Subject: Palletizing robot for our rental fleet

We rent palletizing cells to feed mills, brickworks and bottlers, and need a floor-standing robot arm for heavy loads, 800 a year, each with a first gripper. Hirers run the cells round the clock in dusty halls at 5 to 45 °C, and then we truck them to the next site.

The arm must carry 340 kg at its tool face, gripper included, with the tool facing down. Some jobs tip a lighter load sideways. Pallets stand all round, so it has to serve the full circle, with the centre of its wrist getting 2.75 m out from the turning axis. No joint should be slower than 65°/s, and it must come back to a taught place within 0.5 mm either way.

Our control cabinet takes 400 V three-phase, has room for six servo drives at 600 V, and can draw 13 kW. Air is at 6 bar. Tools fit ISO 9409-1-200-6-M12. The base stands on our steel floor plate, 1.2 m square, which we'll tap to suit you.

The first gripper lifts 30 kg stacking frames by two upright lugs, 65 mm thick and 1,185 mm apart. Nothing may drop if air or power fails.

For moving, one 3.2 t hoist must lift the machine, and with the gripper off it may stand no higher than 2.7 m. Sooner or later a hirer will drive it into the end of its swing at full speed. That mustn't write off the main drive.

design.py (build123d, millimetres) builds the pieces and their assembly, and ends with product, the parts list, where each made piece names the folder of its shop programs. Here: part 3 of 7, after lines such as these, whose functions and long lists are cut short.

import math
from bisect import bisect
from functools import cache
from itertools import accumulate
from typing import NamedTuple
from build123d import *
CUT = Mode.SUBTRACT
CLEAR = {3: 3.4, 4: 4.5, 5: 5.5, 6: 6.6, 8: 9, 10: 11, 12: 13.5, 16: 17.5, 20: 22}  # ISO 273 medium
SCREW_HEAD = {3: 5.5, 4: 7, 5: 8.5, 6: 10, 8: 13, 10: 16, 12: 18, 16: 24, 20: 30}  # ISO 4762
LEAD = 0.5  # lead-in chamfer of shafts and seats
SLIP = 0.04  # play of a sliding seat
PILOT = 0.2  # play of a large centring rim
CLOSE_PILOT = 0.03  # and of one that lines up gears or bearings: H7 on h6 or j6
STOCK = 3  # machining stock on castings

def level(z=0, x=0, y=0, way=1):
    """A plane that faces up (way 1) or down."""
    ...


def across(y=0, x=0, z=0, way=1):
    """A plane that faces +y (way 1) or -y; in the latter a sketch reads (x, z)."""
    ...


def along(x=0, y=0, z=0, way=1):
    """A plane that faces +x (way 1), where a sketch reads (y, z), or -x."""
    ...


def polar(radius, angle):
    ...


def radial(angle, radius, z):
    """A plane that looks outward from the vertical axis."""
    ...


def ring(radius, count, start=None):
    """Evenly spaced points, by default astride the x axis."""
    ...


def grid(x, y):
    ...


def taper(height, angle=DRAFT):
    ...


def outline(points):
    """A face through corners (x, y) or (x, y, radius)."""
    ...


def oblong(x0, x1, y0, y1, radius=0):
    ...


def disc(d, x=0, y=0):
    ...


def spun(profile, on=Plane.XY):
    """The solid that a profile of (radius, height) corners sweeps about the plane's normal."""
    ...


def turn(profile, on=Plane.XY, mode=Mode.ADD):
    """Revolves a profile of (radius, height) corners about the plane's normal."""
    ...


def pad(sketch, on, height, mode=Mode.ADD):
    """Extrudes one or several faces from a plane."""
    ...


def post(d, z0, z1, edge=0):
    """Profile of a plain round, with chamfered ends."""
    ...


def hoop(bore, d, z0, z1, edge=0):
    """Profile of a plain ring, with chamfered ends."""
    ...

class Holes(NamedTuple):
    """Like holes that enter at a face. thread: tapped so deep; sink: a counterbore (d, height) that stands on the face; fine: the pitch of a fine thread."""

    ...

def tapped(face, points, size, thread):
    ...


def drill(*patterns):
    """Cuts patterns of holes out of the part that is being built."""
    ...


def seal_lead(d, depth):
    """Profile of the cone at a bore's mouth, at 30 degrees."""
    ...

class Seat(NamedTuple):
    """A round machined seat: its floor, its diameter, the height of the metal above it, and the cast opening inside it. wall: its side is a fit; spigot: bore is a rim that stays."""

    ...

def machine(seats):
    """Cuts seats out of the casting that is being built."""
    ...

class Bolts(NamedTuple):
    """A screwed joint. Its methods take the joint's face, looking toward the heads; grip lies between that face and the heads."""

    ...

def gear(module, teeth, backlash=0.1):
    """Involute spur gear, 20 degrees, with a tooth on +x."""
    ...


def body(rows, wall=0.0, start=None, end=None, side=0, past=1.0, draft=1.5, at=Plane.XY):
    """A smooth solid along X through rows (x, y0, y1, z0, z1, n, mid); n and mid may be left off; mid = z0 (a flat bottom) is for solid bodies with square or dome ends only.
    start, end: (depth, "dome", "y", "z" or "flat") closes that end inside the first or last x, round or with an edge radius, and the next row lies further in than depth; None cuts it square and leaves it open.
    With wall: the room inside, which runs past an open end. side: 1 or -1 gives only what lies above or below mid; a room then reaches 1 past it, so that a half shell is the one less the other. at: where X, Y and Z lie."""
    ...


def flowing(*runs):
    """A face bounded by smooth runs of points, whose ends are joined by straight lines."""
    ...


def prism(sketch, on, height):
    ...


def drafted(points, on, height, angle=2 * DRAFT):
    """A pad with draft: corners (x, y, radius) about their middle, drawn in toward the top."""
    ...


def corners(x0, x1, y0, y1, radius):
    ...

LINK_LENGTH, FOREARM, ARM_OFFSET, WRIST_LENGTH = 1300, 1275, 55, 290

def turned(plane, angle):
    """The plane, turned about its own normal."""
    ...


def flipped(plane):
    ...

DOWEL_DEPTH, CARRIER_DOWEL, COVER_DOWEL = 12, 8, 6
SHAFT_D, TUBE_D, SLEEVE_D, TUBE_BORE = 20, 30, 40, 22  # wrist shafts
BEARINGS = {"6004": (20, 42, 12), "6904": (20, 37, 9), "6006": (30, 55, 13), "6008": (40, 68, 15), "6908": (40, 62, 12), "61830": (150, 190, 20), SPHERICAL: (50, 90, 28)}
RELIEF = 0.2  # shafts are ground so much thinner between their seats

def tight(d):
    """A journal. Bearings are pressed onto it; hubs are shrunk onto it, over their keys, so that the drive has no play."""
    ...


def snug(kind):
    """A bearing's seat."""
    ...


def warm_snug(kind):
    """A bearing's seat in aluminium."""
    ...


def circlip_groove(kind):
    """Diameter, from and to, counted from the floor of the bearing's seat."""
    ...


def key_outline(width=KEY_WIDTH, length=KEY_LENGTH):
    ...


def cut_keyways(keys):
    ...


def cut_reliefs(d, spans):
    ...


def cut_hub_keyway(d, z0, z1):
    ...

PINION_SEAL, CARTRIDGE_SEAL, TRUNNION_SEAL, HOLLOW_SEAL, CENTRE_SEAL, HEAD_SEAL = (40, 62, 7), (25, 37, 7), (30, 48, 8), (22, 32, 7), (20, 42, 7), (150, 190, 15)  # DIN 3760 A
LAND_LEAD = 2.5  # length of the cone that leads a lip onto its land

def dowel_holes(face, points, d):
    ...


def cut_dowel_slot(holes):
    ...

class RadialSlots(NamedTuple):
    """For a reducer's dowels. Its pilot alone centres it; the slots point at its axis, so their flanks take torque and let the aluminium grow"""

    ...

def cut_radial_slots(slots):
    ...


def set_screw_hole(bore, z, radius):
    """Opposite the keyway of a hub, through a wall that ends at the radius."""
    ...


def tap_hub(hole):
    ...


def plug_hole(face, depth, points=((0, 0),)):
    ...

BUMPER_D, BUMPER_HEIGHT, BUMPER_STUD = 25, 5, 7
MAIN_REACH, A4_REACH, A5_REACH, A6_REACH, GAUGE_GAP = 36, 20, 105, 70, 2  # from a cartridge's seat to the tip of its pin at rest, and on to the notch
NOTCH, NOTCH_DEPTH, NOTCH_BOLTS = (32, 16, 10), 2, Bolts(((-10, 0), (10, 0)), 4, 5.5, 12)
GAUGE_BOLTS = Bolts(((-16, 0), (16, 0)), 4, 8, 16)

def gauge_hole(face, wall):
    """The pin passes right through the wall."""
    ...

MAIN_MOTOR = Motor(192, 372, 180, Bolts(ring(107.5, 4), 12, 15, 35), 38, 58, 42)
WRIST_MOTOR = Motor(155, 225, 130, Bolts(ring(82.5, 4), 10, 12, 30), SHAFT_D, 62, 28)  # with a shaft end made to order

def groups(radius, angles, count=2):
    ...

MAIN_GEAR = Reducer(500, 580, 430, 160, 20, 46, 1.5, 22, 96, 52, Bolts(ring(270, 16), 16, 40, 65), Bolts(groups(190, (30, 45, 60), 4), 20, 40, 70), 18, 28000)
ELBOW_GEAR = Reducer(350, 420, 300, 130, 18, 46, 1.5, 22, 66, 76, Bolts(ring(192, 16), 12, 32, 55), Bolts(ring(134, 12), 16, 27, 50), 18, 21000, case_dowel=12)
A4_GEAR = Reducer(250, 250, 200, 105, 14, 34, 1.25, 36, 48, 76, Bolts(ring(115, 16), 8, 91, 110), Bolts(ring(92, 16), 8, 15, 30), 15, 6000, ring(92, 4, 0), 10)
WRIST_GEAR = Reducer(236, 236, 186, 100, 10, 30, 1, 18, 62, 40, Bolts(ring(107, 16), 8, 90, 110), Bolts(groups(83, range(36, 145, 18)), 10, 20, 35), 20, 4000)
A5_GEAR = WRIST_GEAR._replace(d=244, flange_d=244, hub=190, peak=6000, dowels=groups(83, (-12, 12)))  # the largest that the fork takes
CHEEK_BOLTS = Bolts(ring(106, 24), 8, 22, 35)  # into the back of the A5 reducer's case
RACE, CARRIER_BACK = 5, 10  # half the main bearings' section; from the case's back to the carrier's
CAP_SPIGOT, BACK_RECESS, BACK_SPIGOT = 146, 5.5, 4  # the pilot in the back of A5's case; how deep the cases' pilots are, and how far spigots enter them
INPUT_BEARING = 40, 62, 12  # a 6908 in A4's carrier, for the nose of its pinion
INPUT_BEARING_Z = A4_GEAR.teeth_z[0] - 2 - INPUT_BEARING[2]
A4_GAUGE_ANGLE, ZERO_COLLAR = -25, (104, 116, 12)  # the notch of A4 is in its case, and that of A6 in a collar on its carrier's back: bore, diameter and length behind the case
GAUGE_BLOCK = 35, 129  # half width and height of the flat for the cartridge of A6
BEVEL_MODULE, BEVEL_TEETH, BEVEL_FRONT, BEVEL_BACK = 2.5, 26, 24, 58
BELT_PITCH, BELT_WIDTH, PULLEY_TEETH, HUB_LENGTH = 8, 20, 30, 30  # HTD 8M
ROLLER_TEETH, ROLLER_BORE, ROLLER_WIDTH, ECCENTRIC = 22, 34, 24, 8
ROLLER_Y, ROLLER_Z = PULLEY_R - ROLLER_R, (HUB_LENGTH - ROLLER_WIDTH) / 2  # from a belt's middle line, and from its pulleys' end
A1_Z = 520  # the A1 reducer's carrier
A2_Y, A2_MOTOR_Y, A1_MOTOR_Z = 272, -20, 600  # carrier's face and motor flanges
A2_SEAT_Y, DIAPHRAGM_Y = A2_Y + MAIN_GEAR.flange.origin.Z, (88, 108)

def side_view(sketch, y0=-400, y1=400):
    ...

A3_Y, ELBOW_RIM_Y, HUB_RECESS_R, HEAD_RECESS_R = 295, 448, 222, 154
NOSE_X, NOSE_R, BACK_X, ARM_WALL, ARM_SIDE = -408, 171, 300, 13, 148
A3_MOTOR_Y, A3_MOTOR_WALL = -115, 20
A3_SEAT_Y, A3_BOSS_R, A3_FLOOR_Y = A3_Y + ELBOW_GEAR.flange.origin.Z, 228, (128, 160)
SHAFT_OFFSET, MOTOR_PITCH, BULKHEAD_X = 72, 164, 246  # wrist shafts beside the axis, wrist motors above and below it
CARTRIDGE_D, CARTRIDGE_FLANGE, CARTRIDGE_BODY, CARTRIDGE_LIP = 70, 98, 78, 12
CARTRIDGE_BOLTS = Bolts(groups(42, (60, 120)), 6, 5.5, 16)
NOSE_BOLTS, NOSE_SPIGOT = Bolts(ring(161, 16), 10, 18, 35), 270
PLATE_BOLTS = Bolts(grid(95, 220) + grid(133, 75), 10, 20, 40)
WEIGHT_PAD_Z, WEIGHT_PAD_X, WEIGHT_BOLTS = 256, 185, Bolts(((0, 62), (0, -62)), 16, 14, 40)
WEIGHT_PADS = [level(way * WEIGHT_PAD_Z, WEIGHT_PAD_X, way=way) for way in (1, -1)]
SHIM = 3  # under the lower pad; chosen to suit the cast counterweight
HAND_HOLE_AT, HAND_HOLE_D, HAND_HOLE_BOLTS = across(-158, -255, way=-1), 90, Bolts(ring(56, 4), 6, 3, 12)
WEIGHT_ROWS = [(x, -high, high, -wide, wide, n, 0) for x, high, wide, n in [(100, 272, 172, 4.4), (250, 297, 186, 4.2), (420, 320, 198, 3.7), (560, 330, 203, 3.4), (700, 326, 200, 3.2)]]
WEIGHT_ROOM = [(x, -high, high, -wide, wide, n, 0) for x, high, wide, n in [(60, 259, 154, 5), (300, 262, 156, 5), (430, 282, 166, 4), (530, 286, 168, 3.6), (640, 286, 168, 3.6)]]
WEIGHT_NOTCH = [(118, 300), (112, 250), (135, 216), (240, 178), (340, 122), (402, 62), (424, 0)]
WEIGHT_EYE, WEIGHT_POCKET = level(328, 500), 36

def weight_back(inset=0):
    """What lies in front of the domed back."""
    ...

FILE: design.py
@cache
def weight_room(inset=0):
    return body([(x, a - inset, b + inset, c - inset, d + inset, n, m) for x, a, b, c, d, n, m in WEIGHT_ROOM], at=Plane.XZ) & weight_back(56 - inset)


@cache
def weight_casting():
    notch = flowing(WEIGHT_NOTCH + [(x, -z) for x, z in WEIGHT_NOTCH[-2::-1]], [(0, -300)], [(0, 300)])
    with BuildPart() as weight:
        add(body(WEIGHT_ROWS, at=Plane.XZ) & weight_back())
        add(weight_room().cut(*(prism(oblong(-70, 30, -86, 86, 10), face, 30) for face in WEIGHT_PADS)), mode=CUT)
        add(side_view(notch), mode=CUT)
        turn(post(2 * A3_BOSS_R + 20, 104, 300), across(z=-ARM_OFFSET), CUT)
        for face in WEIGHT_PADS:
            pad(oblong(-130, 45, -98, 98), face, -20, CUT)
            pad([disc(WEIGHT_POCKET, *p) for p in WEIGHT_BOLTS.points], face.offset(WEIGHT_BOLTS.grip), 40, CUT)
    return weight.part


WEIGHT_HOLES = {
    **{f"bolts {k}": WEIGHT_BOLTS.clear(face) for k, face in enumerate(WEIGHT_PADS)},
    "eye": tapped(WEIGHT_EYE, [(0, 0)], 20, 45),  # through the wall, for a DIN 580 eye bolt that lifts the counterweight alone, never the robot
}


@cache
def make_counterweight():
    with BuildPart() as weight:
        add(weight_casting())
        drill(*WEIGHT_HOLES.values())
    return weight.part


@cache
def make_shim():
    with BuildPart() as shim:
        pad(oblong(-32, 32, -94, 94, 20), level(), SHIM)
        pad([disc(CLEAR[WEIGHT_BOLTS.size], *p) for p in WEIGHT_BOLTS.points], level(), SHIM, CUT)
    return shim.part


# ---------------------------------------------------------------- pinions, shafts and bearing cartridges
PINION_REACH = A1_MOTOR_Z - A1_Z - MAIN_GEAR.teeth_z[0], A2_Y + MAIN_GEAR.teeth_z[1] - A2_MOTOR_Y, A3_Y + ELBOW_GEAR.teeth_z[1] - A3_MOTOR_Y  # from the motor's flange to the tip
PINION_SEAT = None, DIAPHRAGM_Y[1] - A2_MOTOR_Y, A3_FLOOR_Y[1] - A3_MOTOR_Y  # and to the far end of its bearing
PINION_SOCKET, PINION_HUB, PINION_HUB_D, PINION_NECK, RUN_OUT = (-60, -6), -66, 56, 29, 24
CHIP_ROOM = 46, PINION_SOCKET[0] + 4  # the keyway ends in a groove
PINION_HOLE = set_screw_hole(MAIN_MOTOR.shaft, -30, PINION_HUB_D / 2)
SPUR_MODULE, SPUR_PINION, SPUR_WHEEL, SPUR_TEETH_Z, SPUR_COLLAR = 2, 26, 46, (2, 20), 7
HALF_TOOTH = 180 / SPUR_PINION
APEX = CARTRIDGE_BODY + BEVEL_BACK  # from a cartridge's seat to the apex of its bevel gear
STUB_START, INNER_KEY = BEVEL_FRONT - APEX, (BEVEL_FRONT + BEVEL_BACK) / 2 - APEX
SPACER_LENGTH, SLEEVE_LENGTH = HUB_LENGTH + 2, CARTRIDGE_BODY - BEARINGS["6004"][2]
END_PLAY = 0.3  # a cartridge's outer seat is deeper than its bearing, so that the sleeve or collar alone spaces the pair
SHORT_HUB, LONG_HUB = CARTRIDGE_LIP, CARTRIDGE_LIP + SPACER_LENGTH  # where a stub's outer hub begins
COUPLING_D, COUPLING_HALF, SHAFT_GAP = 42, 32.5, 0.5
JAW_D, JAW_HUB, JAW_GAP, SPIDER = 40, 25, 16, 12  # plug-in couplings of size 19
SLIT, SLIT_BOLT = 1.5, Bolts(((0, 0),), 5, 4, 12)
COUPLING_SCREWS, JAW_SCREWS = ([across(-SLIT / 2, -(d + SHAFT_D) / 4, z) for z in heights] for d, heights in ((COUPLING_D, (-24, -8, 8, 24)), (JAW_D, (JAW_HUB / 2,))))
STUB_RELIEFS = ((8 - SLEEVE_LENGTH, -8),)
STUB_LAND = CARTRIDGE_SEAL[0], -SLEEVE_LENGTH, 0, 23.4  # where a cartridge has a seal, its stub has a hard, ground collar between the bearings: diameter, from, to, and diameter at its ends
MOTOR_X, PLATE_HALF = BACK_X + PLATE_BOLTS.grip, (146, 245)
WRIST_MOTORS = [along(MOTOR_X, 0, z) for z in (MOTOR_PITCH, -MOTOR_PITCH, 0)]  # A4, A5, A6
REAR_BELT = math.hypot(SHAFT_OFFSET, MOTOR_PITCH)
REAR_BELTS = [Plane((BULKHEAD_X + SHORT_HUB, side * SHAFT_OFFSET, 0), x_dir=(0, -side * SHAFT_OFFSET, side * MOTOR_PITCH), z_dir=(1, 0, 0)) for side in (1, -1)]
# The motors' belts go on slack; then each idler is pushed outward on its slide, which two screws clamp through slots of the plate
IDLER_BOLT, IDLER_TRAVEL, IDLER_SPOT = Bolts(((0, 0),), 8, 21, 30), 20, (REAR_BELT / 2, -ROLLER_Y)
SLIDE_GAUGE, SLIDE, SLIDE_WASHER = 10, (-14, 55, 22), (8.4, 21, 4)  # from, to and half width; DIN 7349
SLIDE_BOLTS = Bolts(((45, 12), (45, -12)), 8, PLATE_BOLTS.grip + SLIDE_WASHER[2], 35)
IDLERS = [turned(along(BACK_X, spot.Y, spot.Z), angle) for belt, angle in zip(REAR_BELTS, (0, 180)) for spot in [belt.from_local_coords(IDLER_SPOT)]]
IDLER_SLOTS = [Holes(face, [(x + IDLER_TRAVEL / 2, y) for x, y in SLIDE_BOLTS.points], CLEAR[SLIDE_BOLTS.size], PLATE_BOLTS.grip) for face in IDLERS]
IDLER_FOOT = BACK_X - SLIDE_GAUGE - BULKHEAD_X - SHORT_HUB - ROLLER_Z - ROLLER_WIDTH
SLIDE_HOLES = tapped(level(), SLIDE_BOLTS.points + IDLER_BOLT.points, SLIDE_BOLTS.size, SLIDE_GAUGE)
PLATE_HOLES = [PLATE_BOLTS.clear(along(BACK_X)), *(WRIST_MOTOR.bolts.tapped(face) for face in WRIST_MOTORS)]
PLATE_SEATS = {k: Seat(face.offset(-PLATE_BOLTS.grip - 0.5), WRIST_MOTOR.pilot + PILOT, PLATE_BOLTS.grip + 0.5, WRIST_MOTOR.pilot - 2, True) for k, face in enumerate(WRIST_MOTORS)}
CARTRIDGE_HOLES = CARTRIDGE_BOLTS.clear(level(), CARTRIDGE_LIP - CARTRIDGE_BOLTS.grip)


@cache
def make_main_pinion(reach, seat):
    """It is keyed to the motor's shaft; z = 0 is the motor's flange. Ahead of its seat, the shank passes freely through seal and bearing."""
    r, teeth, journal = MAIN_GEAR, reach - (MAIN_GEAR.teeth_z[1] - MAIN_GEAR.teeth_z[0]), tight(SLEEVE_D) / 2
    with BuildPart() as pinion:
        turn(post(PINION_HUB_D, PINION_HUB, PINION_SOCKET[1], 1))
        turn(post(PINION_NECK, -teeth, PINION_HUB))
        if seat:
            turn([(0, RUN_OUT - teeth), (18.4, RUN_OUT - teeth), (18.4, -seat - 5), (journal, -seat), (journal, PINION_HUB), (0, PINION_HUB)])
        pad(gear(r.module, r.pinion), level(-reach), reach - teeth)
        bore = MAIN_MOTOR.shaft / 2
        turn([(0, PINION_SOCKET[0]), (bore, PINION_SOCKET[0]), (bore, PINION_SOCKET[1] - LEAD), (bore + LEAD, PINION_SOCKET[1]), (0, PINION_SOCKET[1])], mode=CUT)
        turn(post(CHIP_ROOM[0], PINION_SOCKET[0], CHIP_ROOM[1]), mode=CUT)
        cut_hub_keyway(MAIN_MOTOR.shaft, *PINION_SOCKET)
        tap_hub(PINION_HOLE)
    return pinion.part


def make_a1_pinion():
    return make_main_pinion(PINION_REACH[0], PINION_SEAT[0])


def make_a2_pinion():
    return make_main_pinion(PINION_REACH[1], PINION_SEAT[1])


def make_a3_pinion():
    return make_main_pinion(PINION_REACH[2], PINION_SEAT[2])


@cache
def make_cartridge():
    """Housing for two 6004 bearings, with a seat for a shaft seal between them; z = 0 is its seat."""
    width, r, rim = BEARINGS["6004"][2], (CARTRIDGE_D - SLIP) / 2, CARTRIDGE_FLANGE / 2
    b, seal, back, floor = warm_snug("6004") / 2, CARTRIDGE_SEAL[1] / 2, -CARTRIDGE_BODY, CARTRIDGE_LIP - width - END_PLAY
    with BuildPart() as cartridge:
        turn([(b + LEAD, back), (r - 1, back), (r, back + 1), (r, 0), (rim, 0), (rim, CARTRIDGE_LIP), (b + LEAD, CARTRIDGE_LIP), (b, CARTRIDGE_LIP - LEAD), (b, floor), (seal, floor),
              (seal, back + width), (b, back + width), (b, back + LEAD)])
        drill(CARTRIDGE_HOLES)
    return cartridge.part


def stub_keys(hub):
    return (SHAFT_D, INNER_KEY), (SHAFT_D, hub + HUB_LENGTH / 2)


def seal_land(d, z0, z1, foot):
    """Profile of a collar that a lip runs on, with a cone at each end."""
    return [(0, z0), (foot / 2, z0), (d / 2, z0 + LAND_LEAD), (d / 2, z1 - LAND_LEAD), (foot / 2, z1), (0, z1)]


@cache
def make_stub_shaft(hub, sealed):
    with BuildPart() as stub:
        turn(post(tight(SHAFT_D), STUB_START, hub + HUB_LENGTH - 1, LEAD))
        if sealed:
            turn(seal_land(*STUB_LAND))
        else:
            cut_reliefs(SHAFT_D, STUB_RELIEFS)
        cut_keyways(stub_keys(hub))
    return stub.part


def make_short_stub():
    return make_stub_shaft(SHORT_HUB, False)


def make_sealed_stub():
    return make_stub_shaft(SHORT_HUB, True)


def make_long_stub():
    return make_stub_shaft(LONG_HUB, True)


@cache
def make_distance_tube(length, shaft=SHAFT_D):
    with BuildPart() as tube:
        turn(hoop(shaft + 0.1, shaft + 6, 0, length, LEAD))
    return tube.part


def make_spacer():
    return make_distance_tube(SPACER_LENGTH)


def make_bearing_sleeve():
    return make_distance_tube(SLEEVE_LENGTH)


def cut_clamp(d, z0, z1, faces):
    """Keyway, slit and screw holes of a clamping hub."""
    cut_hub_keyway(SHAFT_D, z0, z1)
    pad(oblong(-d, 0, -SLIT / 2, SLIT / 2), level(z0), z1 - z0, CUT)
    drill(*(holes for face in faces for holes in (SLIT_BOLT.clear(face, d / 2, -SLIT)._replace(sink=(SCREW_HEAD[SLIT_BOLT.size] + 0.5, d / 2)), SLIT_BOLT.tapped(face))))


@cache
def make_coupling():
    """Rigid clamping coupling; z = 0 is its middle."""
    with BuildPart() as coupling:
        turn(hoop(SHAFT_D, COUPLING_D, -COUPLING_HALF, COUPLING_HALF, LEAD))
        cut_clamp(COUPLING_D, -COUPLING_HALF, COUPLING_HALF, COUPLING_SCREWS)
    return coupling.part


def wedge(middle, half, inner, outer):
    return outline([polar(inner, middle - half), polar(outer, middle - half), polar(outer, middle), polar(outer, middle + half), polar(inner, middle + half)])


@cache
def make_jaw_hub():
    """z = 0 is the shaft's end, and the jaws lie toward -z; their lead-in is left off"""
    with BuildPart() as hub:
        turn(hoop(SHAFT_D, JAW_D, 0, JAW_HUB, LEAD))
        cut_clamp(JAW_D, 0, JAW_HUB, JAW_SCREWS)
        pad([wedge(angle, 20, 12, JAW_D / 2 - 1) for angle in (30, 150, 270)], level(), -(JAW_GAP + SPIDER) / 2)
    return hub.part


@cache
def make_spider():
    with BuildPart() as spider:
        pad(disc(22) - disc(14), level(), SPIDER)
        pad([wedge(angle, 10, 9, JAW_D / 2 - 1) for angle in range(0, 360, 60)], level(), SPIDER)
    return spider.part


def drive_shaft_keys(length):
    return (SHAFT_D, HUB_LENGTH / 2), (SHAFT_D, length - HUB_LENGTH / 2)


@cache
def make_keyed_bar(length):
    with BuildPart() as shaft:
        turn(post(SHAFT_D, 0, length, 1))
        cut_keyways(drive_shaft_keys(length))
    return shaft.part


def make_drive_shaft():
    return make_keyed_bar(OUTER_SHAFT)


def make_middle_drive_shaft():
    return make_keyed_bar(MIDDLE_SHAFT)


def spur_hole(bore):
    return set_screw_hole(bore, (SPUR_TEETH_Z[1] + HUB_LENGTH) / 2, bore / 2 + SPUR_COLLAR)


@cache
def make_spur_gear(teeth, bore, start=0):
    """A wheel's hub begins ahead of its teeth, at its bearing."""
    r = bore / 2
    with BuildPart() as spur:
        pad(gear(SPUR_MODULE, teeth), level(SPUR_TEETH_Z[0]), SPUR_TEETH_Z[1] - SPUR_TEETH_Z[0])
        turn(post(bore + 2 * SPUR_COLLAR, start, HUB_LENGTH))
        turn([(0, start), (r + LEAD, start), (r, start + LEAD), (r, HUB_LENGTH - LEAD), (r + LEAD, HUB_LENGTH), (0, HUB_LENGTH)], mode=CUT)
        cut_hub_keyway(bore, 0, HUB_LENGTH)
        tap_hub(spur_hole(bore))
    return spur.part


def make_spur_pinion():
    return make_spur_gear(SPUR_PINION, SHAFT_D, SPUR_TEETH_Z[0])


def make_a4_wheel():
    return make_spur_gear(SPUR_WHEEL, SLEEVE_D)


def make_a5_wheel():
    return make_spur_gear(SPUR_WHEEL, TUBE_D)


@cache
def make_motor_plate():
    with BuildPart() as plate:
        pad(oblong(-PLATE_HALF[0], PLATE_HALF[0], -PLATE_HALF[1], PLATE_HALF[1], 75), along(BACK_X), PLATE_BOLTS.grip)
        pad([disc(WRIST_MOTOR.pilot + PILOT, 0, face.origin.Z) for face in WRIST_MOTORS], along(BACK_X), PLATE_BOLTS.grip, CUT)
        for slots in IDLER_SLOTS:
            pad([Pos(*p) * key_outline(slots.d, slots.d + IDLER_TRAVEL) for p in slots.points], slots.face, slots.depth, CUT)
        drill(*PLATE_HOLES)
    return plate.part


@cache
def make_idler_slide():
    """z = 0 lies on the motor plate."""
    start, end, half = SLIDE
    with BuildPart() as slide:
        pad(oblong(start, end, -half, half, 6), level(), -SLIDE_GAUGE)
        drill(SLIDE_HOLES)
    return slide.part


# ---------------------------------------------------------------- arm extension and wrist housing; x runs rearward from the wrist's centre
FORK_END, HOUSING_END, TUBE_R, CHAMBER_R, GEAR_WALL_X, BACK_PLATE_R = 425, 617, 155, 107, 555, 140
A4_X, EXTENSION_END, BACK_PLATE_END = FORK_END + A4_GEAR.length, FOREARM + NOSE_X, HOUSING_END + 44
EXTENSION_BOLTS = Bolts(groups(119, (30, 54, 78, 102, 126, 150)), 10, 73, 95)
FRONT_CARTRIDGES = [along(HOUSING_END + CARTRIDGE_LIP, side * SHAFT_OFFSET, way=-1) for side in (1, -1)]
TUBE_BEARING_X, CENTRE_BEARING_X = HOUSING_END + 14, BACK_PLATE_END - BEARINGS["6004"][2]
BELL, BOSS_END = ((131, 445), (TUBE_R, 535)), BACK_PLATE_END + CENTRE_SEAL[2] + 1  # the housing's cone; the end of the boss for the centre shaft's seal
BELL_ANGLE = math.degrees(math.atan2(BELL[1][0] - BELL[0][0], BELL[1][1] - BELL[0][1]))
A4_GAUGE_AT = Plane(along(BELL[0][1]).location * radial(A4_GAUGE_ANGLE, BELL[0][0], 0).location * Rot(0, -BELL_ANGLE, 0) * Pos(57, 0, 0))
HOUSING_PLUG_AT = Plane(along(585).location * radial(-65, TUBE_R, 0).location)
WHEEL_SPACER = SLEEVE_D + 0.1, 46, 5  # between the A4 wheel and its bearing, inside the circlip
A4_BEARING_X, A4_SEAT_R = GEAR_WALL_X - WHEEL_SPACER[2] - BEARINGS["6908"][2], warm_snug("6908") / 2
HOUSING_PROFILE = [(127, BELL[0][1]), *BELL, (TUBE_R, HOUSING_END), (CHAMBER_R + LEAD, HOUSING_END), (CHAMBER_R, HOUSING_END - LEAD), (CHAMBER_R, GEAR_WALL_X), (A4_SEAT_R + LEAD, GEAR_WALL_X),
                   (A4_SEAT_R, GEAR_WALL_X - LEAD), (A4_SEAT_R, A4_BEARING_X), (28, A4_BEARING_X), (28, A4_X), ((A4_GEAR.hub + CLOSE_PILOT) / 2, A4_X), ((A4_GEAR.hub + CLOSE_PILOT) / 2, A4_X - 4), (127, A4_X - 4)]
HOUSING_HOLES = [A4_GEAR.output.clear(along(A4_X), GEAR_WALL_X - A4_X - A4_GEAR.output.grip), EXTENSION_BOLTS.tapped(along(HOUSING_END)), gauge_hole(A4_GAUGE_AT, A4_REACH), plug_hole(HOUSING_PLUG_AT, 51)]
HOUSING_SLOTS = RadialSlots(along(A4_X, way=-1), A4_GEAR.dowels, CARRIER_DOWEL)
EXTENSION_PROFILE = [(BACK_PLATE_R + PILOT / 2, HOUSING_END + 0.3), (TUBE_R, HOUSING_END + 0.3), (TUBE_R - 4, EXTENSION_END - NOSE_BOLTS.grip), (NOSE_R, EXTENSION_END - NOSE_BOLTS.grip), (NOSE_R, EXTENSION_END),
                     (NOSE_SPIGOT / 2, EXTENSION_END), (NOSE_SPIGOT / 2, EXTENSION_END + 5), (NOSE_SPIGOT / 2 - 1, EXTENSION_END + 6), (128, EXTENSION_END + 6), (128, HOUSING_END + EXTENSION_BOLTS.grip),
                     (CHAMBER_R + 2, HOUSING_END + EXTENSION_BOLTS.grip), (CHAMBER_R + 2, BACK_PLATE_END), (BACK_PLATE_R + PILOT / 2, BACK_PLATE_END)]
EXTENSION_HOLES = [Holes(along(EXTENSION_END), NOSE_BOLTS.points, CLEAR[NOSE_BOLTS.size], NOSE_BOLTS.grip + 1), Holes(along(BACK_PLATE_END, way=-1), EXTENSION_BOLTS.points, CLEAR[EXTENSION_BOLTS.size], 30)]
BACK_PLATE_SEATS = {
    **{f"face {k}": Seat(face, CARTRIDGE_FLANGE + 1, CARTRIDGE_LIP + 3, 0, True) for k, face in enumerate(FRONT_CARTRIDGES)},
    **{f"bore {k}": Seat(face.offset(-32.5), CARTRIDGE_D, 32.5, 0, True) for k, face in enumerate(FRONT_CARTRIDGES)},
}
BACK_PLATE_HOLES = [Holes(along(HOUSING_END, way=-1), EXTENSION_BOLTS.points, CLEAR[EXTENSION_BOLTS.size], 45), *(CARTRIDGE_BOLTS.tapped(face) for face in FRONT_CARTRIDGES)]

A4_WHEEL_X, A5_WHEEL_X = GEAR_WALL_X, HOUSING_END - HUB_LENGTH
A4_TEETH_X = [A4_X + z for z in A4_GEAR.teeth_z]
A4_NECK = 41, A4_BEARING_X - 2  # diameter and end
A4_NOSE = INPUT_BEARING[0] - SLIP, A4_X + INPUT_BEARING_Z + 0.5  # diameter and beginning
A4_KEYS = ((SLEEVE_D, A4_WHEEL_X + HUB_LENGTH / 2),)
BAND_CLAMP_X, BAND_CLAMP_WIDTH = 538, 14


@cache
def make_wrist_housing():
    with BuildPart() as housing:
        turn(HOUSING_PROFILE, along())
        turn(post(*circlip_groove("6908")), along(A4_BEARING_X), CUT)
        drill(*HOUSING_HOLES)
        cut_radial_slots(HOUSING_SLOTS)
    return housing.part


@cache
def make_arm_extension():
    with BuildPart() as extension:
        turn(EXTENSION_PROFILE, along())
        drill(*EXTENSION_HOLES)
    return extension.part


@cache
def make_back_plate():
    spigot, tube, centre, shoulder = CHAMBER_R - PILOT / 2, warm_snug("6006") / 2, warm_snug("6004") / 2, TUBE_BEARING_X + BEARINGS["6006"][2]
    with BuildPart() as plate:
        turn([(tube + LEAD, HOUSING_END - 3), (spigot - 1, HOUSING_END - 3), (spigot, HOUSING_END - 2), (spigot, HOUSING_END), (BACK_PLATE_R, HOUSING_END), (BACK_PLATE_R, BACK_PLATE_END - 1), (BACK_PLATE_R - 1, BACK_PLATE_END),
              (28, BACK_PLATE_END), (28, BOSS_END), (centre + LEAD, BOSS_END), (centre, BOSS_END - LEAD), (centre, CENTRE_BEARING_X), (18, CENTRE_BEARING_X), (18, shoulder + 1), (23, shoulder + 1),
              (23, shoulder), (tube, shoulder), (tube, HOUSING_END - 3 + LEAD)], along())
        machine(BACK_PLATE_SEATS)
        drill(*BACK_PLATE_HOLES)
    return plate.part


@cache
def make_a4_pinion():
    """Hollow, for the shafts of A5 and A6, with a bearing on each side of its teeth; z is the wrist's x."""
    (z0, z1), seat = A4_TEETH_X, A4_BEARING_X
    journal, end = tight(SLEEVE_D) / 2, A4_WHEEL_X + HUB_LENGTH
    with BuildPart() as pinion:
        pad(gear(A4_GEAR.module, A4_GEAR.pinion), level(z0), z1 - z0)
        turn([(0, z1), (A4_NECK[0] / 2, z1), (A4_NECK[0] / 2, A4_NECK[1]), (22, A4_NECK[1]), (22, seat), (journal, seat), (journal, end - LEAD), (journal - LEAD, end), (0, end)])
        turn([(0, A4_NOSE[1]), (A4_NOSE[0] / 2 - 1, A4_NOSE[1]), (A4_NOSE[0] / 2, A4_NOSE[1] + 1), (A4_NOSE[0] / 2, z0), (0, z0)])
        turn(post(TUBE_D + 2, A4_NOSE[1], HOUSING_END), mode=CUT)
        cut_keyways(A4_KEYS)
    return pinion.part


@cache
def make_band_clamp():
    with BuildPart() as clamp:
        turn(hoop(2 * TUBE_R, 2 * TUBE_R + 6, 0, BAND_CLAMP_WIDTH))
        for angle in (180, 222):  # cable holder and turnbuckle
            pad(oblong(-4, BAND_CLAMP_WIDTH + 4, -20, 20, 3), radial(angle, TUBE_R + 1, 0), 14)
    return clamp.part


# ---------------------------------------------------------------- fork and head of the wrist
FORK_R, NEAR_Y, FAR_CHEEK_Y, POCKET_Y, POCKET_R, BELT_COVER_Y, LID_Y, LID_X = 122, -190, 125, 140, 104, 215, -168, 333
A5_Y, A6_Z, HEAD_Y, ROOM_R, SNOUT_Z = -60, -250, (-64, 122), 93, -150
CHEEK_Y = A5_Y - A5_GEAR.length
A6_CROSS_X, A5_CROSS_X, NOSE_BEARING_X = 220, 320, 168
NOSE_CAP_AT, NOSE_CAP, FORK_MOUTH = along(154), (BEARINGS["6004"][1], 7), 140
STEADY_X, STEADY_D, STEADY_SPIGOT, STEADY_BOLTS = A6_CROSS_X + BEVEL_BACK, 102, 72, Bolts(ring(44, 4, 0)[1:], 6, 12, 25)  # a bearing right behind the centre shaft's bevel gear, on a web of the fork
STEADY_STEP, WEB, WEB_R = (25, 6), 20, 56  # its flange is cut back beside the A5 gear
CROSS_CARTRIDGES, HEAD_CARTRIDGE = [across(APEX, x) for x in (A5_CROSS_X, A6_CROSS_X)], level(-APEX, way=-1)
BRIDGE = [(208, 124), (150, 15), (150, -15), (208, -124)]  # leaves the head its 118 degrees
BRIDGE_ANGLE = math.degrees(math.atan2(BRIDGE[0][1] - BRIDGE[1][1], BRIDGE[0][0] - BRIDGE[1][0]))
A5_BUFFERS = [Plane(Rot(angle, 0, 0) * Pos(BRIDGE[1][0], 0, BRIDGE[1][1]) * Rot(0, -BRIDGE_ANGLE, 0) * Pos(104, 0, 0)) for angle in (0, 180)]  # the A6 reducer meets them just past the range
A5_AT, A5_CARRIER_AT, A6_AT = across(A5_Y), turned(across(A5_Y), 90), level(A6_Z, way=-1)
CAP_AT, CAP_BOLTS, CAP_R, CAP_HEIGHT = across(NEAR_Y + 2, way=-1), Bolts(groups(80, (54, 72, 90, 108, 126)), 8, 8, 20), 92, 20
CAP_DEPTH = CHEEK_Y + BACK_SPIGOT - CAP_AT.origin.Y  # its spigot passes through the cheek and centres the A5 reducer
CAP_HOLES = CAP_BOLTS.clear(level()), tapped(level(CAP_HEIGHT), [(24, 32)], 6, 12)  # and a thread to pull it by
LID_AT, LID_BOLTS, LID_HALF = across(LID_Y, LID_X, way=-1), Bolts(grid(55, 84), 6, 5, 16), (66, 95)
TRUNNION_D, TRUNNION_BOLTS = 156, Bolts(groups(88, (45, 90, 135)), 8, 8, 20)
BELT_COVER_BOLTS = Bolts((*(polar(111, a) for a in (120, 160, 200, 240)), *((x, z) for x in (30, 130, 230, 330) for z in (111, -111)), (384, 45), (384, -45)), 6, 15, 30)
COVER_DOWELS, PINION_SPACER = ((80, 111), (280, -111)), 5  # the cover carries the outer bearing of the A5 pinion, so that the pulley runs between bearings
SPACER_RING = SHAFT_D + 0.1, 26, PINION_SPACER
A5_GAUGE_X, A5_GAUGE_Y = 138, HEAD_Y[0] - NOTCH[2] - GAUGE_GAP - A5_REACH
A5_GAUGE_AT, A5_NOTCH_AT = (turned(across(y, A5_GAUGE_X, way=-1), 90) for y in (A5_GAUGE_Y, HEAD_Y[0]))
A6_GAUGE_AT = turned(radial(-90, GAUGE_BLOCK[1], SNOUT_Z + 7), 90)
HEAD_PLUGS = [Plane(across(40, way=-1).location * radial(angle, FORK_R, 0).location) for angle in (45, 135)]  # filler and drain of the head and both its reducers
HEAD_BEARING_END = HEAD_Y[1] - HEAD_SEAL[2] - 7  # its circlip lies between it and the seal
FORK_PLUG_AT = level(FORK_R, 300)
HOLLOW_KEYS = (TUBE_D, (BEVEL_FRONT + BEVEL_BACK) / 2), (SLEEVE_D, APEX + SHORT_HUB + HUB_LENGTH / 2)
WRIST_NECK, WRIST_TIPS = (15, 14), 19.5  # diameter and length, for the hob to run out; the teeth are topped, to pass through the bearings
A5_PINION_ENDS, A6_PINION_ENDS = (A5_Y + A5_GEAR.teeth_z[0], BELT_COVER_Y + BEARINGS["6004"][2]), (-A6_Z - APEX + WRIST_GEAR.teeth_z[1], STUB_START)
A5_PINION_KEYS = ((SHAFT_D, APEX + LONG_HUB + HUB_LENGTH / 2),)
A6_PINION_KEYS = ((SHAFT_D, INNER_KEY),)
TUBE_KEYS = (TUBE_D, A5_CROSS_X + APEX + INNER_KEY), (TUBE_D, A5_WHEEL_X + HUB_LENGTH / 2)
CENTRE_END = BOSS_END + HUB_LENGTH + 4
CENTRE_KEYS = (SHAFT_D, A6_CROSS_X + APEX + INNER_KEY), (SHAFT_D, CENTRE_END - HUB_LENGTH / 2)
HEAD_BEARING_Y, HOLLOW_END = A5_Y + 14, APEX + SHORT_HUB + HUB_LENGTH
END_AT, END_BOLT = level(NOSE_BEARING_X, way=-1), Bolts(((0, 0),), 8, 2, 16)  # it takes the thrust of the centre shaft's bevel gear
TUBE_SPACER = A5_CROSS_X + BEVEL_BACK, FORK_END + CARRIER_BACK  # and this that of the tube's
CENTRE_RELIEFS = [(NOSE_BEARING_X + BEARINGS["6004"][2] + 1, A6_CROSS_X + BEVEL_FRONT), (STEADY_X + BEARINGS["6904"][2] + 1, CENTRE_BEARING_X - 1)]
TUBE_RELIEFS = [(TUBE_SPACER[0] + 4, TUBE_SPACER[1] - 4), (TUBE_SPACER[1] + BEARINGS["6006"][2] + 1, A5_WHEEL_X - 1), (HOUSING_END + 1, TUBE_BEARING_X - 1)]
TRUNNION_SEAL_Y = APEX + SHORT_HUB - BEARINGS["6006"][2] - 1
HOLLOW_RELIEFS = [(BEVEL_BACK + BEARINGS["6006"][2] + 1, TRUNNION_SEAL_Y - TRUNNION_SEAL[2] - 2)]
A5_PINION_LAND = HOLLOW_SEAL[0], HOLLOW_END - HOLLOW_SEAL[2] - 2, APEX + LONG_HUB, SHAFT_D - RELIEF  # its seal goes in after it, clear over the keyway
A5_PINION_RELIEFS, HOLLOW_RECESS = ((HEAD_BEARING_Y + BEARINGS["6004"][2] + 1, A5_PINION_LAND[1]),), A5_PINION_LAND[1] - 2
TENSIONER_FLOOR, BELT_ROLLERS = POCKET_Y + STOCK, ((158, -ROLLER_Y), (113, ROLLER_Y))
# eccentric rollers in the belts of A5 and A6: place, foot and bolt
TENSIONERS = [(turned(across(TENSIONER_FLOOR, x, -y), angle), APEX + hub + ROLLER_Z - TENSIONER_FLOOR, Bolts(((0, -ECCENTRIC),), 8, length - 12, length))
              for (x, y), angle, hub, length in zip(BELT_ROLLERS, (0, 180), (LONG_HUB, SHORT_HUB), (70, 40))]
BELT_HOLE_AT = level(BELT_COVER_BOLTS.grip, BELT_ROLLERS[0][0], BELT_ROLLERS[0][1] - ECCENTRIC)  # a hand hole in the cover: the A5 belt is tensioned once the cover carries the pinion


def fork_side(y, less=0):
    """The fork seen from the side, with its draft."""
    half = FORK_R - taper(y, 1) - less
    return outline([(-half, -half, half), (FORK_END - 8, -half), (FORK_END - 8, half), (-half, half, half)])


def fork_gap():
    return side_view(outline([(-200, 140), (BRIDGE[0][0] + 8.5, 140), *BRIDGE[1:3], (BRIDGE[0][0] + 8.5, -140), (-200, -140)]), CHEEK_Y - 1, FAR_CHEEK_Y)


def fork_room(inset=0):
    """The bevel gears' chamber."""
    x0, x1, z = 176 - inset, 396 + inset, 100 + inset
    return side_view(outline([(x0, -30), (x0 + 37, -z, 12), (x1, -z, 12), (x1, z, 12), (x0 + 37, z, 12), (x0, 30)]), LID_Y + 18 - inset, APEX - 20 + inset) & prism(
        outline([(100, -200), (360, -200), (360, LID_Y + 17 - inset), (x1 + 1, -110 - inset), (x1 + 1, 200), (100, 200)]), level(-150), 300)


@cache
def fork_casting():
    top = BELT_COVER_Y + STOCK
    plan = outline([(-200, NEAR_Y - 1), (186, NEAR_Y - 1), (214, LID_Y + 3, 10), (404, LID_Y + 3, 6), (412, -100), (412, 100), (394, top + 1), (-200, top + 1)])
    with BuildPart() as fork:
        add(Solid.make_loft([(across(y, way=-1).location * fork_side(y, less)).outer_wire() for y, less in ((NEAR_Y, 3), (NEAR_Y + 3, 0), (0, 0), (top, 0))], True) & prism(plan, level(-150), 300))
        turn([(0, 384), (112, 384), (128, 404, 3), (128, FORK_END + STOCK), (A4_GEAR.hub / 2 + STOCK, FORK_END + STOCK), (A4_GEAR.hub / 2 + STOCK, FORK_END + 5), (0, FORK_END + 5)], along())
        add(drafted(corners(-LID_HALF[0] - 2, LID_HALF[0] + 2, -LID_HALF[1] - 2, LID_HALF[1] + 2, 10), LID_AT.offset(-8), 8 + STOCK))
        add([fork_gap(), fork_room()], mode=CUT)
        turn(post(WRIST_GEAR.d, CHEEK_Y - 5, CHEEK_Y + STOCK), across())
        pocket = lambda y, r: (across(y, way=-1).location * outline([(-r, -r, r), (A5_CROSS_X + r - 48, -r, 30), (A5_CROSS_X + r - 48, r, 30), (-r, r, r)])).outer_wire()
        add(Solid.make_loft([pocket(POCKET_Y + STOCK, POCKET_R - 2), pocket(top + 1, POCKET_R)], True), mode=CUT)
        pad([disc(TRUNNION_D - 2 * STOCK)] + [disc(CARTRIDGE_D - 2 * STOCK, x) for x in (A5_CROSS_X, A6_CROSS_X)], across(100), 60, CUT)
        pad(disc(CAP_SPIGOT - 2 * STOCK), across(NEAR_Y - 1), 40, CUT)
        pad(oblong(-44, 44, -72, 72, 14), LID_AT.offset(STOCK + 1), -30, CUT)
        turn(post(FORK_MOUTH, 390, FORK_END + 6), along(), CUT)
        turn(post(56, NOSE_BEARING_X, NOSE_BEARING_X + BEARINGS["6004"][2] + 4), along())
        pad(outline([(-WEB_R, -WEB_R, WEB_R), (APEX - 18, -WEB_R), (APEX - 18, WEB_R), (-WEB_R, WEB_R, WEB_R)]) - disc(STEADY_SPIGOT - 2 * STOCK), along(STEADY_X - WEB), WEB + STOCK)
        add(drafted(corners(-33, 33, -15, 15, 13), flipped(A5_GAUGE_AT.offset(10)), 10, 8), mode=CUT)
    return fork.part


FORK_SEATS = {
    "rear": Seat(along(FORK_END), 266, 5, A4_GEAR.hub + 1 - PILOT, spigot=True),
    "cheek": Seat(across(CHEEK_Y), WRIST_GEAR.d + 2, bore=CAP_SPIGOT - 2 * STOCK),
    "cap face": Seat(CAP_AT, 2 * CAP_R + 2, 2, CAP_SPIGOT - 2 * STOCK, True),
    "cap bore": Seat(CAP_AT.offset(-CAP_DEPTH), CAP_SPIGOT, CAP_DEPTH, CAP_SPIGOT - 2 * STOCK, True),
    "trunnion face": Seat(across(POCKET_Y), 202, bore=TRUNNION_D - 2 * STOCK, wall=True),
    "trunnion bore": Seat(across(FAR_CHEEK_Y - 1), TRUNNION_D, 16, TRUNNION_D - 2 * STOCK, True),
    **{f"cartridge face {k}": Seat(face, CARTRIDGE_FLANGE + 1, 7, CARTRIDGE_D - 2 * STOCK, True) for k, face in enumerate(CROSS_CARTRIDGES)},
    **{f"cartridge bore {k}": Seat(face.offset(-21), CARTRIDGE_D, 21, CARTRIDGE_D - 2 * STOCK, True) for k, face in enumerate(CROSS_CARTRIDGES)},
    "nose bearing": Seat(along(NOSE_BEARING_X + BEARINGS["6004"][2], way=-1), warm_snug("6004"), NOSE_BEARING_X + BEARINGS["6004"][2] - BRIDGE[1][0], 0, True),
    "shaft": Seat(along(NOSE_BEARING_X + BEARINGS["6004"][2] + 5, way=-1), 36, 5, 0, True),
    "steady face": Seat(along(STEADY_X), STEADY_D + 2, bore=STEADY_SPIGOT - 2 * STOCK),
    "steady bore": Seat(along(STEADY_X - WEB - 1), STEADY_SPIGOT, WEB + 1, STEADY_SPIGOT - 2 * STOCK, True),
}
FORK_HOLES = {
    "A4 reducer": A4_GEAR.case.tapped(along(FORK_END)),
    "A5 reducer": CHEEK_BOLTS.clear(across(CHEEK_Y, way=-1), 9, 4),
    "cap": CAP_BOLTS.tapped(CAP_AT),
    "lid": LID_BOLTS.tapped(LID_AT),
    "gauge": Holes(A5_GAUGE_AT, ((0, 0),), 8, CHEEK_Y - A5_GAUGE_Y + 2, ream=True),
    "gauge screws": GAUGE_BOLTS.tapped(A5_GAUGE_AT),
    "steady": STEADY_BOLTS.tapped(along(STEADY_X)),
    "cover dowels": dowel_holes(across(BELT_COVER_Y), COVER_DOWELS, COVER_DOWEL),
    **{f"buffer {k}": tapped(face, [(0, 0)], 6, BUMPER_STUD + 2) for k, face in enumerate(A5_BUFFERS)},
    "trunnion": TRUNNION_BOLTS.tapped(across(POCKET_Y)),
    "belt cover": BELT_COVER_BOLTS.tapped(across(BELT_COVER_Y)),
    "oil": plug_hole(FORK_PLUG_AT, 25),
    "wall plugs": plug_hole(across(TENSIONER_FLOOR, LID_X), 29, grid(30, 58)),  # these hold it on the machine
    "bridge plugs": plug_hole(along(BRIDGE[1][0], way=-1), 29, ((63, 0), (-63, 0))),  # and these on end
    "web": Holes(along(STEADY_X + STOCK), ((63, 0),), 8, WEB + 2 * STOCK),
    **{f"tensioner {k}": bolt.tapped(face) for k, (face, _, bolt) in enumerate(TENSIONERS)},
    **{f"cartridge {k}": CARTRIDGE_BOLTS.tapped(face) for k, face in enumerate(CROSS_CARTRIDGES)},
}
FORK_SLOTS = A4_GEAR.case_slots(along(FORK_END))


@cache
def make_fork():
    with BuildPart() as fork:
        add(fork_casting())
        pad(oblong(-200, 500, -200, 200), across(BELT_COVER_Y), 10, CUT)
        pad(oblong(-80, 80, -110, 110), LID_AT, 10, CUT)
        machine(FORK_SEATS)
        drill(*FORK_HOLES.values())
        cut_radial_slots(FORK_SLOTS)
    return fork.part


@cache
def make_shaft_steady():
    """z = 0 lies on the fork's web. Its shoulder takes the bevel gear's thrust."""
    spigot, rim, b, width, end = (STEADY_SPIGOT - SLIP) / 2, STEADY_D / 2, snug("6904") / 2, BEARINGS["6904"][2], STEADY_BOLTS.grip
    with BuildPart() as steady:
        turn([(26, -8), (spigot - 1, -8), (spigot, -7), (spigot, 0), (rim, 0), (rim, end), (b - 2, end), (b - 2, width), (b, width), (b, LEAD), (b + LEAD, 0), (26, 0)])
        pad(oblong(STEADY_STEP[0], STEADY_D, -rim, rim), level(end), -STEADY_STEP[1], CUT)
        drill(STEADY_BOLTS.clear(level()))
    return steady.part


@cache
def make_nose_cap():
    r, width = NOSE_CAP[0] / 2, NOSE_CAP[1]
    with BuildPart() as cap:
        turn([(0, 0), (r, 0), (r, width - 1), (r - 0.5, width), (r - 2, width), (r - 2, 1.5), (0, 1.5)])
    return cap.part


SNOUT_END, COLLAR_ROOM = SNOUT_Z - BACK_SPIGOT - STOCK, ZERO_COLLAR[1] + 6


def head_room(inset=0):
    pockets = (disc(168 + 2 * inset) - disc(108 - 2 * inset)) & oblong(-200, 200, -36 - inset, 73 + inset)
    return spun(post(2 * (ROOM_R + inset), A5_Y + 23 - inset, 140), across()).fuse(*(prism(face, level(SNOUT_Z - 12), 112) for face in (pockets - oblong(inset - 16, 16 - inset, -200, 200)).faces()))


@cache
def head_casting():
    with BuildPart() as head:
        turn(post(WRIST_GEAR.d, SNOUT_END, 0))
        pad(oblong(-GAUGE_BLOCK[0], GAUGE_BLOCK[0], -GAUGE_BLOCK[1], -100, 4), level(SNOUT_END), -SNOUT_END - FORK_R - 2)
        turn(post(2 * FORK_R + 2, -200, HEAD_Y[0]), across(), CUT)
        turn([(0, HEAD_Y[0]), (FORK_R, HEAD_Y[0], 3), (FORK_R, HEAD_Y[1], 3), (0, HEAD_Y[1])], across())
        add(drafted(corners(HEAD_Y[0] - STOCK, HEAD_Y[0] + 22, -19, 19, 2), along(110), A5_GAUGE_X + NOTCH[1] / 2 - 110))  # ear for the notch of A5
        add(head_room(), mode=CUT)
        turn(post(60, A5_Y + 20, HEAD_BEARING_Y + BEARINGS["6004"][2]), across())
        turn([(0, 1), (COLLAR_ROOM / 2 - STOCK, 1), (COLLAR_ROOM / 2 - STOCK, SNOUT_END + APEX + STOCK), (CARTRIDGE_D / 2 - STOCK, SNOUT_END + APEX + STOCK), (CARTRIDGE_D / 2 - STOCK, -74), (0, -74)], level(SNOUT_END, way=-1), CUT)
    return head.part


HEAD_SEATS = {
    "A5 pilot": Seat(across(A5_Y, way=-1), A5_GEAR.hub + CLOSE_PILOT, 4, 0, True),
    "notch": Seat(A5_NOTCH_AT, 44),
    "main bearing": Seat(across(HEAD_BEARING_END - BEARINGS["61830"][2]), warm_snug("61830"), HEAD_Y[1] - HEAD_BEARING_END + BEARINGS["61830"][2], 2 * ROOM_R, True),
    "pinion bearing": Seat(across(HEAD_BEARING_Y), warm_snug("6004"), BEARINGS["6004"][2], 0, True),
    "shaft": Seat(across(A5_Y - 1), 36, 15, 0, True),
    "A6 spigot": Seat(level(SNOUT_Z - BACK_SPIGOT, way=-1), 2 * GAUGE_BLOCK[1] + 16, bore=COLLAR_ROOM - 2 * STOCK),
    "A6 face": Seat(level(SNOUT_Z, way=-1), 2 * GAUGE_BLOCK[1] + 16, BACK_SPIGOT, WRIST_GEAR.hub + 1 - CLOSE_PILOT, spigot=True),  # its spigot centres the A6 reducer on the pinion
    "cartridge face": Seat(HEAD_CARTRIDGE, COLLAR_ROOM, BACK_SPIGOT - SNOUT_Z - APEX, CARTRIDGE_D - 2 * STOCK, True),
    "cartridge bore": Seat(HEAD_CARTRIDGE.offset(-52), CARTRIDGE_D, 52, CARTRIDGE_D - 2 * STOCK, True),
}
HEAD_HOLES = {
    "A5 bolts": A5_GEAR.output.clear(A5_CARRIER_AT, 4, 5),
    "A6 reducer": WRIST_GEAR.case.tapped(level(SNOUT_Z, way=-1)),
    "cartridge": CARTRIDGE_BOLTS.tapped(HEAD_CARTRIDGE),
    "gauge": gauge_hole(A6_GAUGE_AT, GAUGE_BLOCK[1] - COLLAR_ROOM / 2),
    "notch": NOTCH_BOLTS.tapped(A5_NOTCH_AT),
    "oil ways": Holes(across(A5_Y, way=-1), ring(46, 4), 8, 25),
    **{f"oil {k}": plug_hole(face, FORK_R - ROOM_R + 2) for k, face in enumerate(HEAD_PLUGS)},
}
HEAD_SLOTS = RadialSlots(flipped(A5_CARRIER_AT), A5_GEAR.dowels, CARRIER_DOWEL)


@cache
def make_wrist_head():
    with BuildPart() as head:
        add(head_casting())
        machine(HEAD_SEATS)
        turn(post(*circlip_groove("61830")), HEAD_SEATS["main bearing"].face, CUT)
        drill(*HEAD_HOLES.values())
        cut_radial_slots(HEAD_SLOTS)
    return head.part


TRUNNION_JOURNAL = BEARINGS["61830"][0] - SLIP, HEAD_BEARING_END - BEARINGS["61830"][2] - 3  # diameter and beginning


@cache
def make_trunnion():
    """Carries the head's far side, whose bearing floats on it, and the hollow shaft of A6; z is the wrist's y."""
    width, (journal, start), end = BEARINGS["6006"][2], (TRUNNION_JOURNAL[0] / 2, TRUNNION_JOURNAL[1]), POCKET_Y + TRUNNION_BOLTS.grip
    b, seal, fit = snug("6006") / 2, TRUNNION_SEAL[1] / 2, (TRUNNION_D - CLOSE_PILOT) / 2
    with BuildPart() as trunnion:
        turn([(b + LEAD, BEVEL_BACK), (39, BEVEL_BACK), (40, BEVEL_BACK + 1), (40, start), (journal - 1, start), (journal, start + 1), (journal, HEAD_Y[1]), (fit - LEAD, HEAD_Y[1]), (fit, HEAD_Y[1] + LEAD), (fit, POCKET_Y), (100, POCKET_Y), (100, end),
              (b + LEAD, end), (b, end - LEAD), (b, end - width), (seal, end - width), (seal, BEVEL_BACK + width), (b, BEVEL_BACK + width), (b, BEVEL_BACK + LEAD)])
        drill(TRUNNION_BOLTS.clear(level(POCKET_Y)))
    return trunnion.part


@cache
def make_hollow_shaft():
    (_, outside, width), head = HOLLOW_SEAL, APEX + SHORT_HUB
    a, b = tight(TUBE_D) / 2, tight(SLEEVE_D) / 2
    with BuildPart() as shaft:
        turn([(TUBE_BORE / 2, BEVEL_FRONT), (a - LEAD, BEVEL_FRONT), (a, BEVEL_FRONT + LEAD), (a, head), (b, head), (b, HOLLOW_END - LEAD), (b - LEAD, HOLLOW_END),
              (outside / 2 + LEAD, HOLLOW_END), (outside / 2, HOLLOW_END - LEAD), (outside / 2, HOLLOW_END - width), (14, HOLLOW_END - width), (14, HOLLOW_RECESS), (TUBE_BORE / 2, HOLLOW_RECESS)])
        cut_reliefs(TUBE_D, HOLLOW_RELIEFS)
        cut_keyways(HOLLOW_KEYS)
    return shaft.part


@cache
def make_wrist_pinion(tip, end, keys, reliefs, land=None):
    """A shaft with teeth at z = tip."""
    r, way = WRIST_GEAR, math.copysign(1, end - tip)
    root = tip + way * (r.teeth_z[1] - r.teeth_z[0])
    with BuildPart() as pinion:
        pad(gear(r.module, r.pinion), level(tip), root - tip)
        turn(post(WRIST_TIPS, *sorted((tip, end)), LEAD), mode=Mode.INTERSECT)
        turn(post(WRIST_NECK[0], *sorted((root, end))))
        turn(post(tight(SHAFT_D), *sorted((root + way * WRIST_NECK[1], end)), LEAD))
        cut_reliefs(SHAFT_D, reliefs)
        if land:
            turn(seal_land(*land))
        cut_keyways(keys)
    return pinion.part


def make_a5_pinion():
    return make_wrist_pinion(*A5_PINION_ENDS, A5_PINION_KEYS, A5_PINION_RELIEFS, A5_PINION_LAND)


def make_a6_pinion():
    return make_wrist_pinion(*A6_PINION_ENDS, A6_PINION_KEYS, STUB_RELIEFS)


@cache
def make_a5_tube():
    with BuildPart() as tube:
        turn(hoop(TUBE_BORE, tight(TUBE_D), A5_CROSS_X + BEVEL_FRONT, TUBE_BEARING_X + BEARINGS["6006"][2], LEAD))
        cut_reliefs(TUBE_D, TUBE_RELIEFS)
        cut_keyways(TUBE_KEYS)
    return tube.part


@cache
def make_centre_shaft():
    with BuildPart() as shaft:
        turn(post(tight(SHAFT_D), NOSE_BEARING_X, CENTRE_END, LEAD))
        cut_reliefs(SHAFT_D, CENTRE_RELIEFS)
        cut_keyways(CENTRE_KEYS)
        drill(END_BOLT.tapped(END_AT))
    return shaft.part


def make_tube_spacer():
    return make_distance_tube(TUBE_SPACER[1] - TUBE_SPACER[0], TUBE_D)


@cache
def make_wrist_cap():
    spigot = (CAP_SPIGOT - CLOSE_PILOT) / 2
    with BuildPart() as cap:
        turn([(0, -CAP_DEPTH), (spigot - 1, -CAP_DEPTH), (spigot, 1 - CAP_DEPTH), (spigot, 0), (CAP_R, 0), (CAP_R, CAP_BOLTS.grip), (68, CAP_BOLTS.grip), (66, CAP_HEIGHT, 4), (0, CAP_HEIGHT)])
        drill(*CAP_HOLES)
    return cap.part


@cache
def make_wrist_lid():
    with BuildPart() as lid:
        pad(oblong(-LID_HALF[0], LID_HALF[0], -LID_HALF[1], LID_HALF[1], 9), level(), LID_BOLTS.grip)
        drill(LID_BOLTS.clear(level()))
    return lid.part


BELT_COVER_SEATS = {  # the bearing's outer ring slides in
    "bearing": Seat(level(BEARINGS["6004"][2], way=-1), BEARINGS["6004"][1] + SLIP / 2, BEARINGS["6004"][2], 0, True),
    "shaft": Seat(level(BEARINGS["6004"][2] + 1, way=-1), 36, 1),
}
BELT_COVER_DOWELS = dowel_holes(level(way=-1), [(x, -y) for x, y in COVER_DOWELS], COVER_DOWEL)

BELT_COVER_HOLES = BELT_COVER_BOLTS.clear(level()), tapped(BELT_HOLE_AT, HAND_HOLE_BOLTS.points, HAND_HOLE_BOLTS.size, BELT_COVER_BOLTS.grip)


@cache
def make_belt_cover():
    with BuildPart() as cover:
        pad(outline([(-118, -118, 118), (393, -118, 12), (393, 118, 12), (-118, 118, 118)]), level(), BELT_COVER_BOLTS.grip)
        pad(disc(HAND_HOLE_D), BELT_HOLE_AT, -BELT_COVER_BOLTS.grip, CUT)
        machine(BELT_COVER_SEATS)
        turn(seal_lead(BELT_COVER_SEATS["bearing"].d, 3 * LEAD), level(way=-1), CUT)
        drill(*BELT_COVER_HOLES, BELT_COVER_DOWELS)
        cut_dowel_slot(BELT_COVER_DOWELS)
    return cover.part


# ISO 9409-1-200-6-M12; z = 0 is the tool's face, and the robot lies toward +z
FLANGE_R, FLANGE_PCD, FLANGE_BORE, FLANGE_RECESS, FLANGE_HEIGHT, DOWEL_D = 125, 200, 125, 8, WRIST_LENGTH + A6_Z, 12
TOOL_BOLTS, DOWELS = Bolts(ring(FLANGE_PCD / 2, 6), 12, 7, 25), ring(FLANGE_PCD / 2, 2, 0)
FLANGE_HOLES = [WRIST_GEAR.output.clear(level(FLANGE_HEIGHT, way=-1), FLANGE_HEIGHT - WRIST_GEAR.output.grip), TOOL_BOLTS.tapped(level(way=-1)), Holes(level(way=-1), DOWELS, DOWEL_D, 14, ream=True),
                Holes(level(way=-1), groups(FLANGE_PCD / 2, (60, 120)), 8, FLANGE_HEIGHT + 2)]  # the last hold it on the mill


@cache
def make_tool_flange():
    spigot = (WRIST_GEAR.recess - PILOT) / 2
    with BuildPart() as flange:
        turn([(0, FLANGE_RECESS), (FLANGE_BORE / 2, FLANGE_RECESS), (FLANGE_BORE / 2, 1), (FLANGE_BORE / 2 + 1, 0), (FLANGE_R - 1, 0), (FLANGE_R, 1), (FLANGE_R, 9), (112, 13), (112, FLANGE_HEIGHT - 1), (111, FLANGE_HEIGHT), (spigot, FLANGE_HEIGHT),
              (spigot, FLANGE_HEIGHT + 1), (spigot - LEAD, FLANGE_HEIGHT + 1.5), (0, FLANGE_HEIGHT + 1.5)])
        drill(*FLANGE_HOLES)
    return flange.part
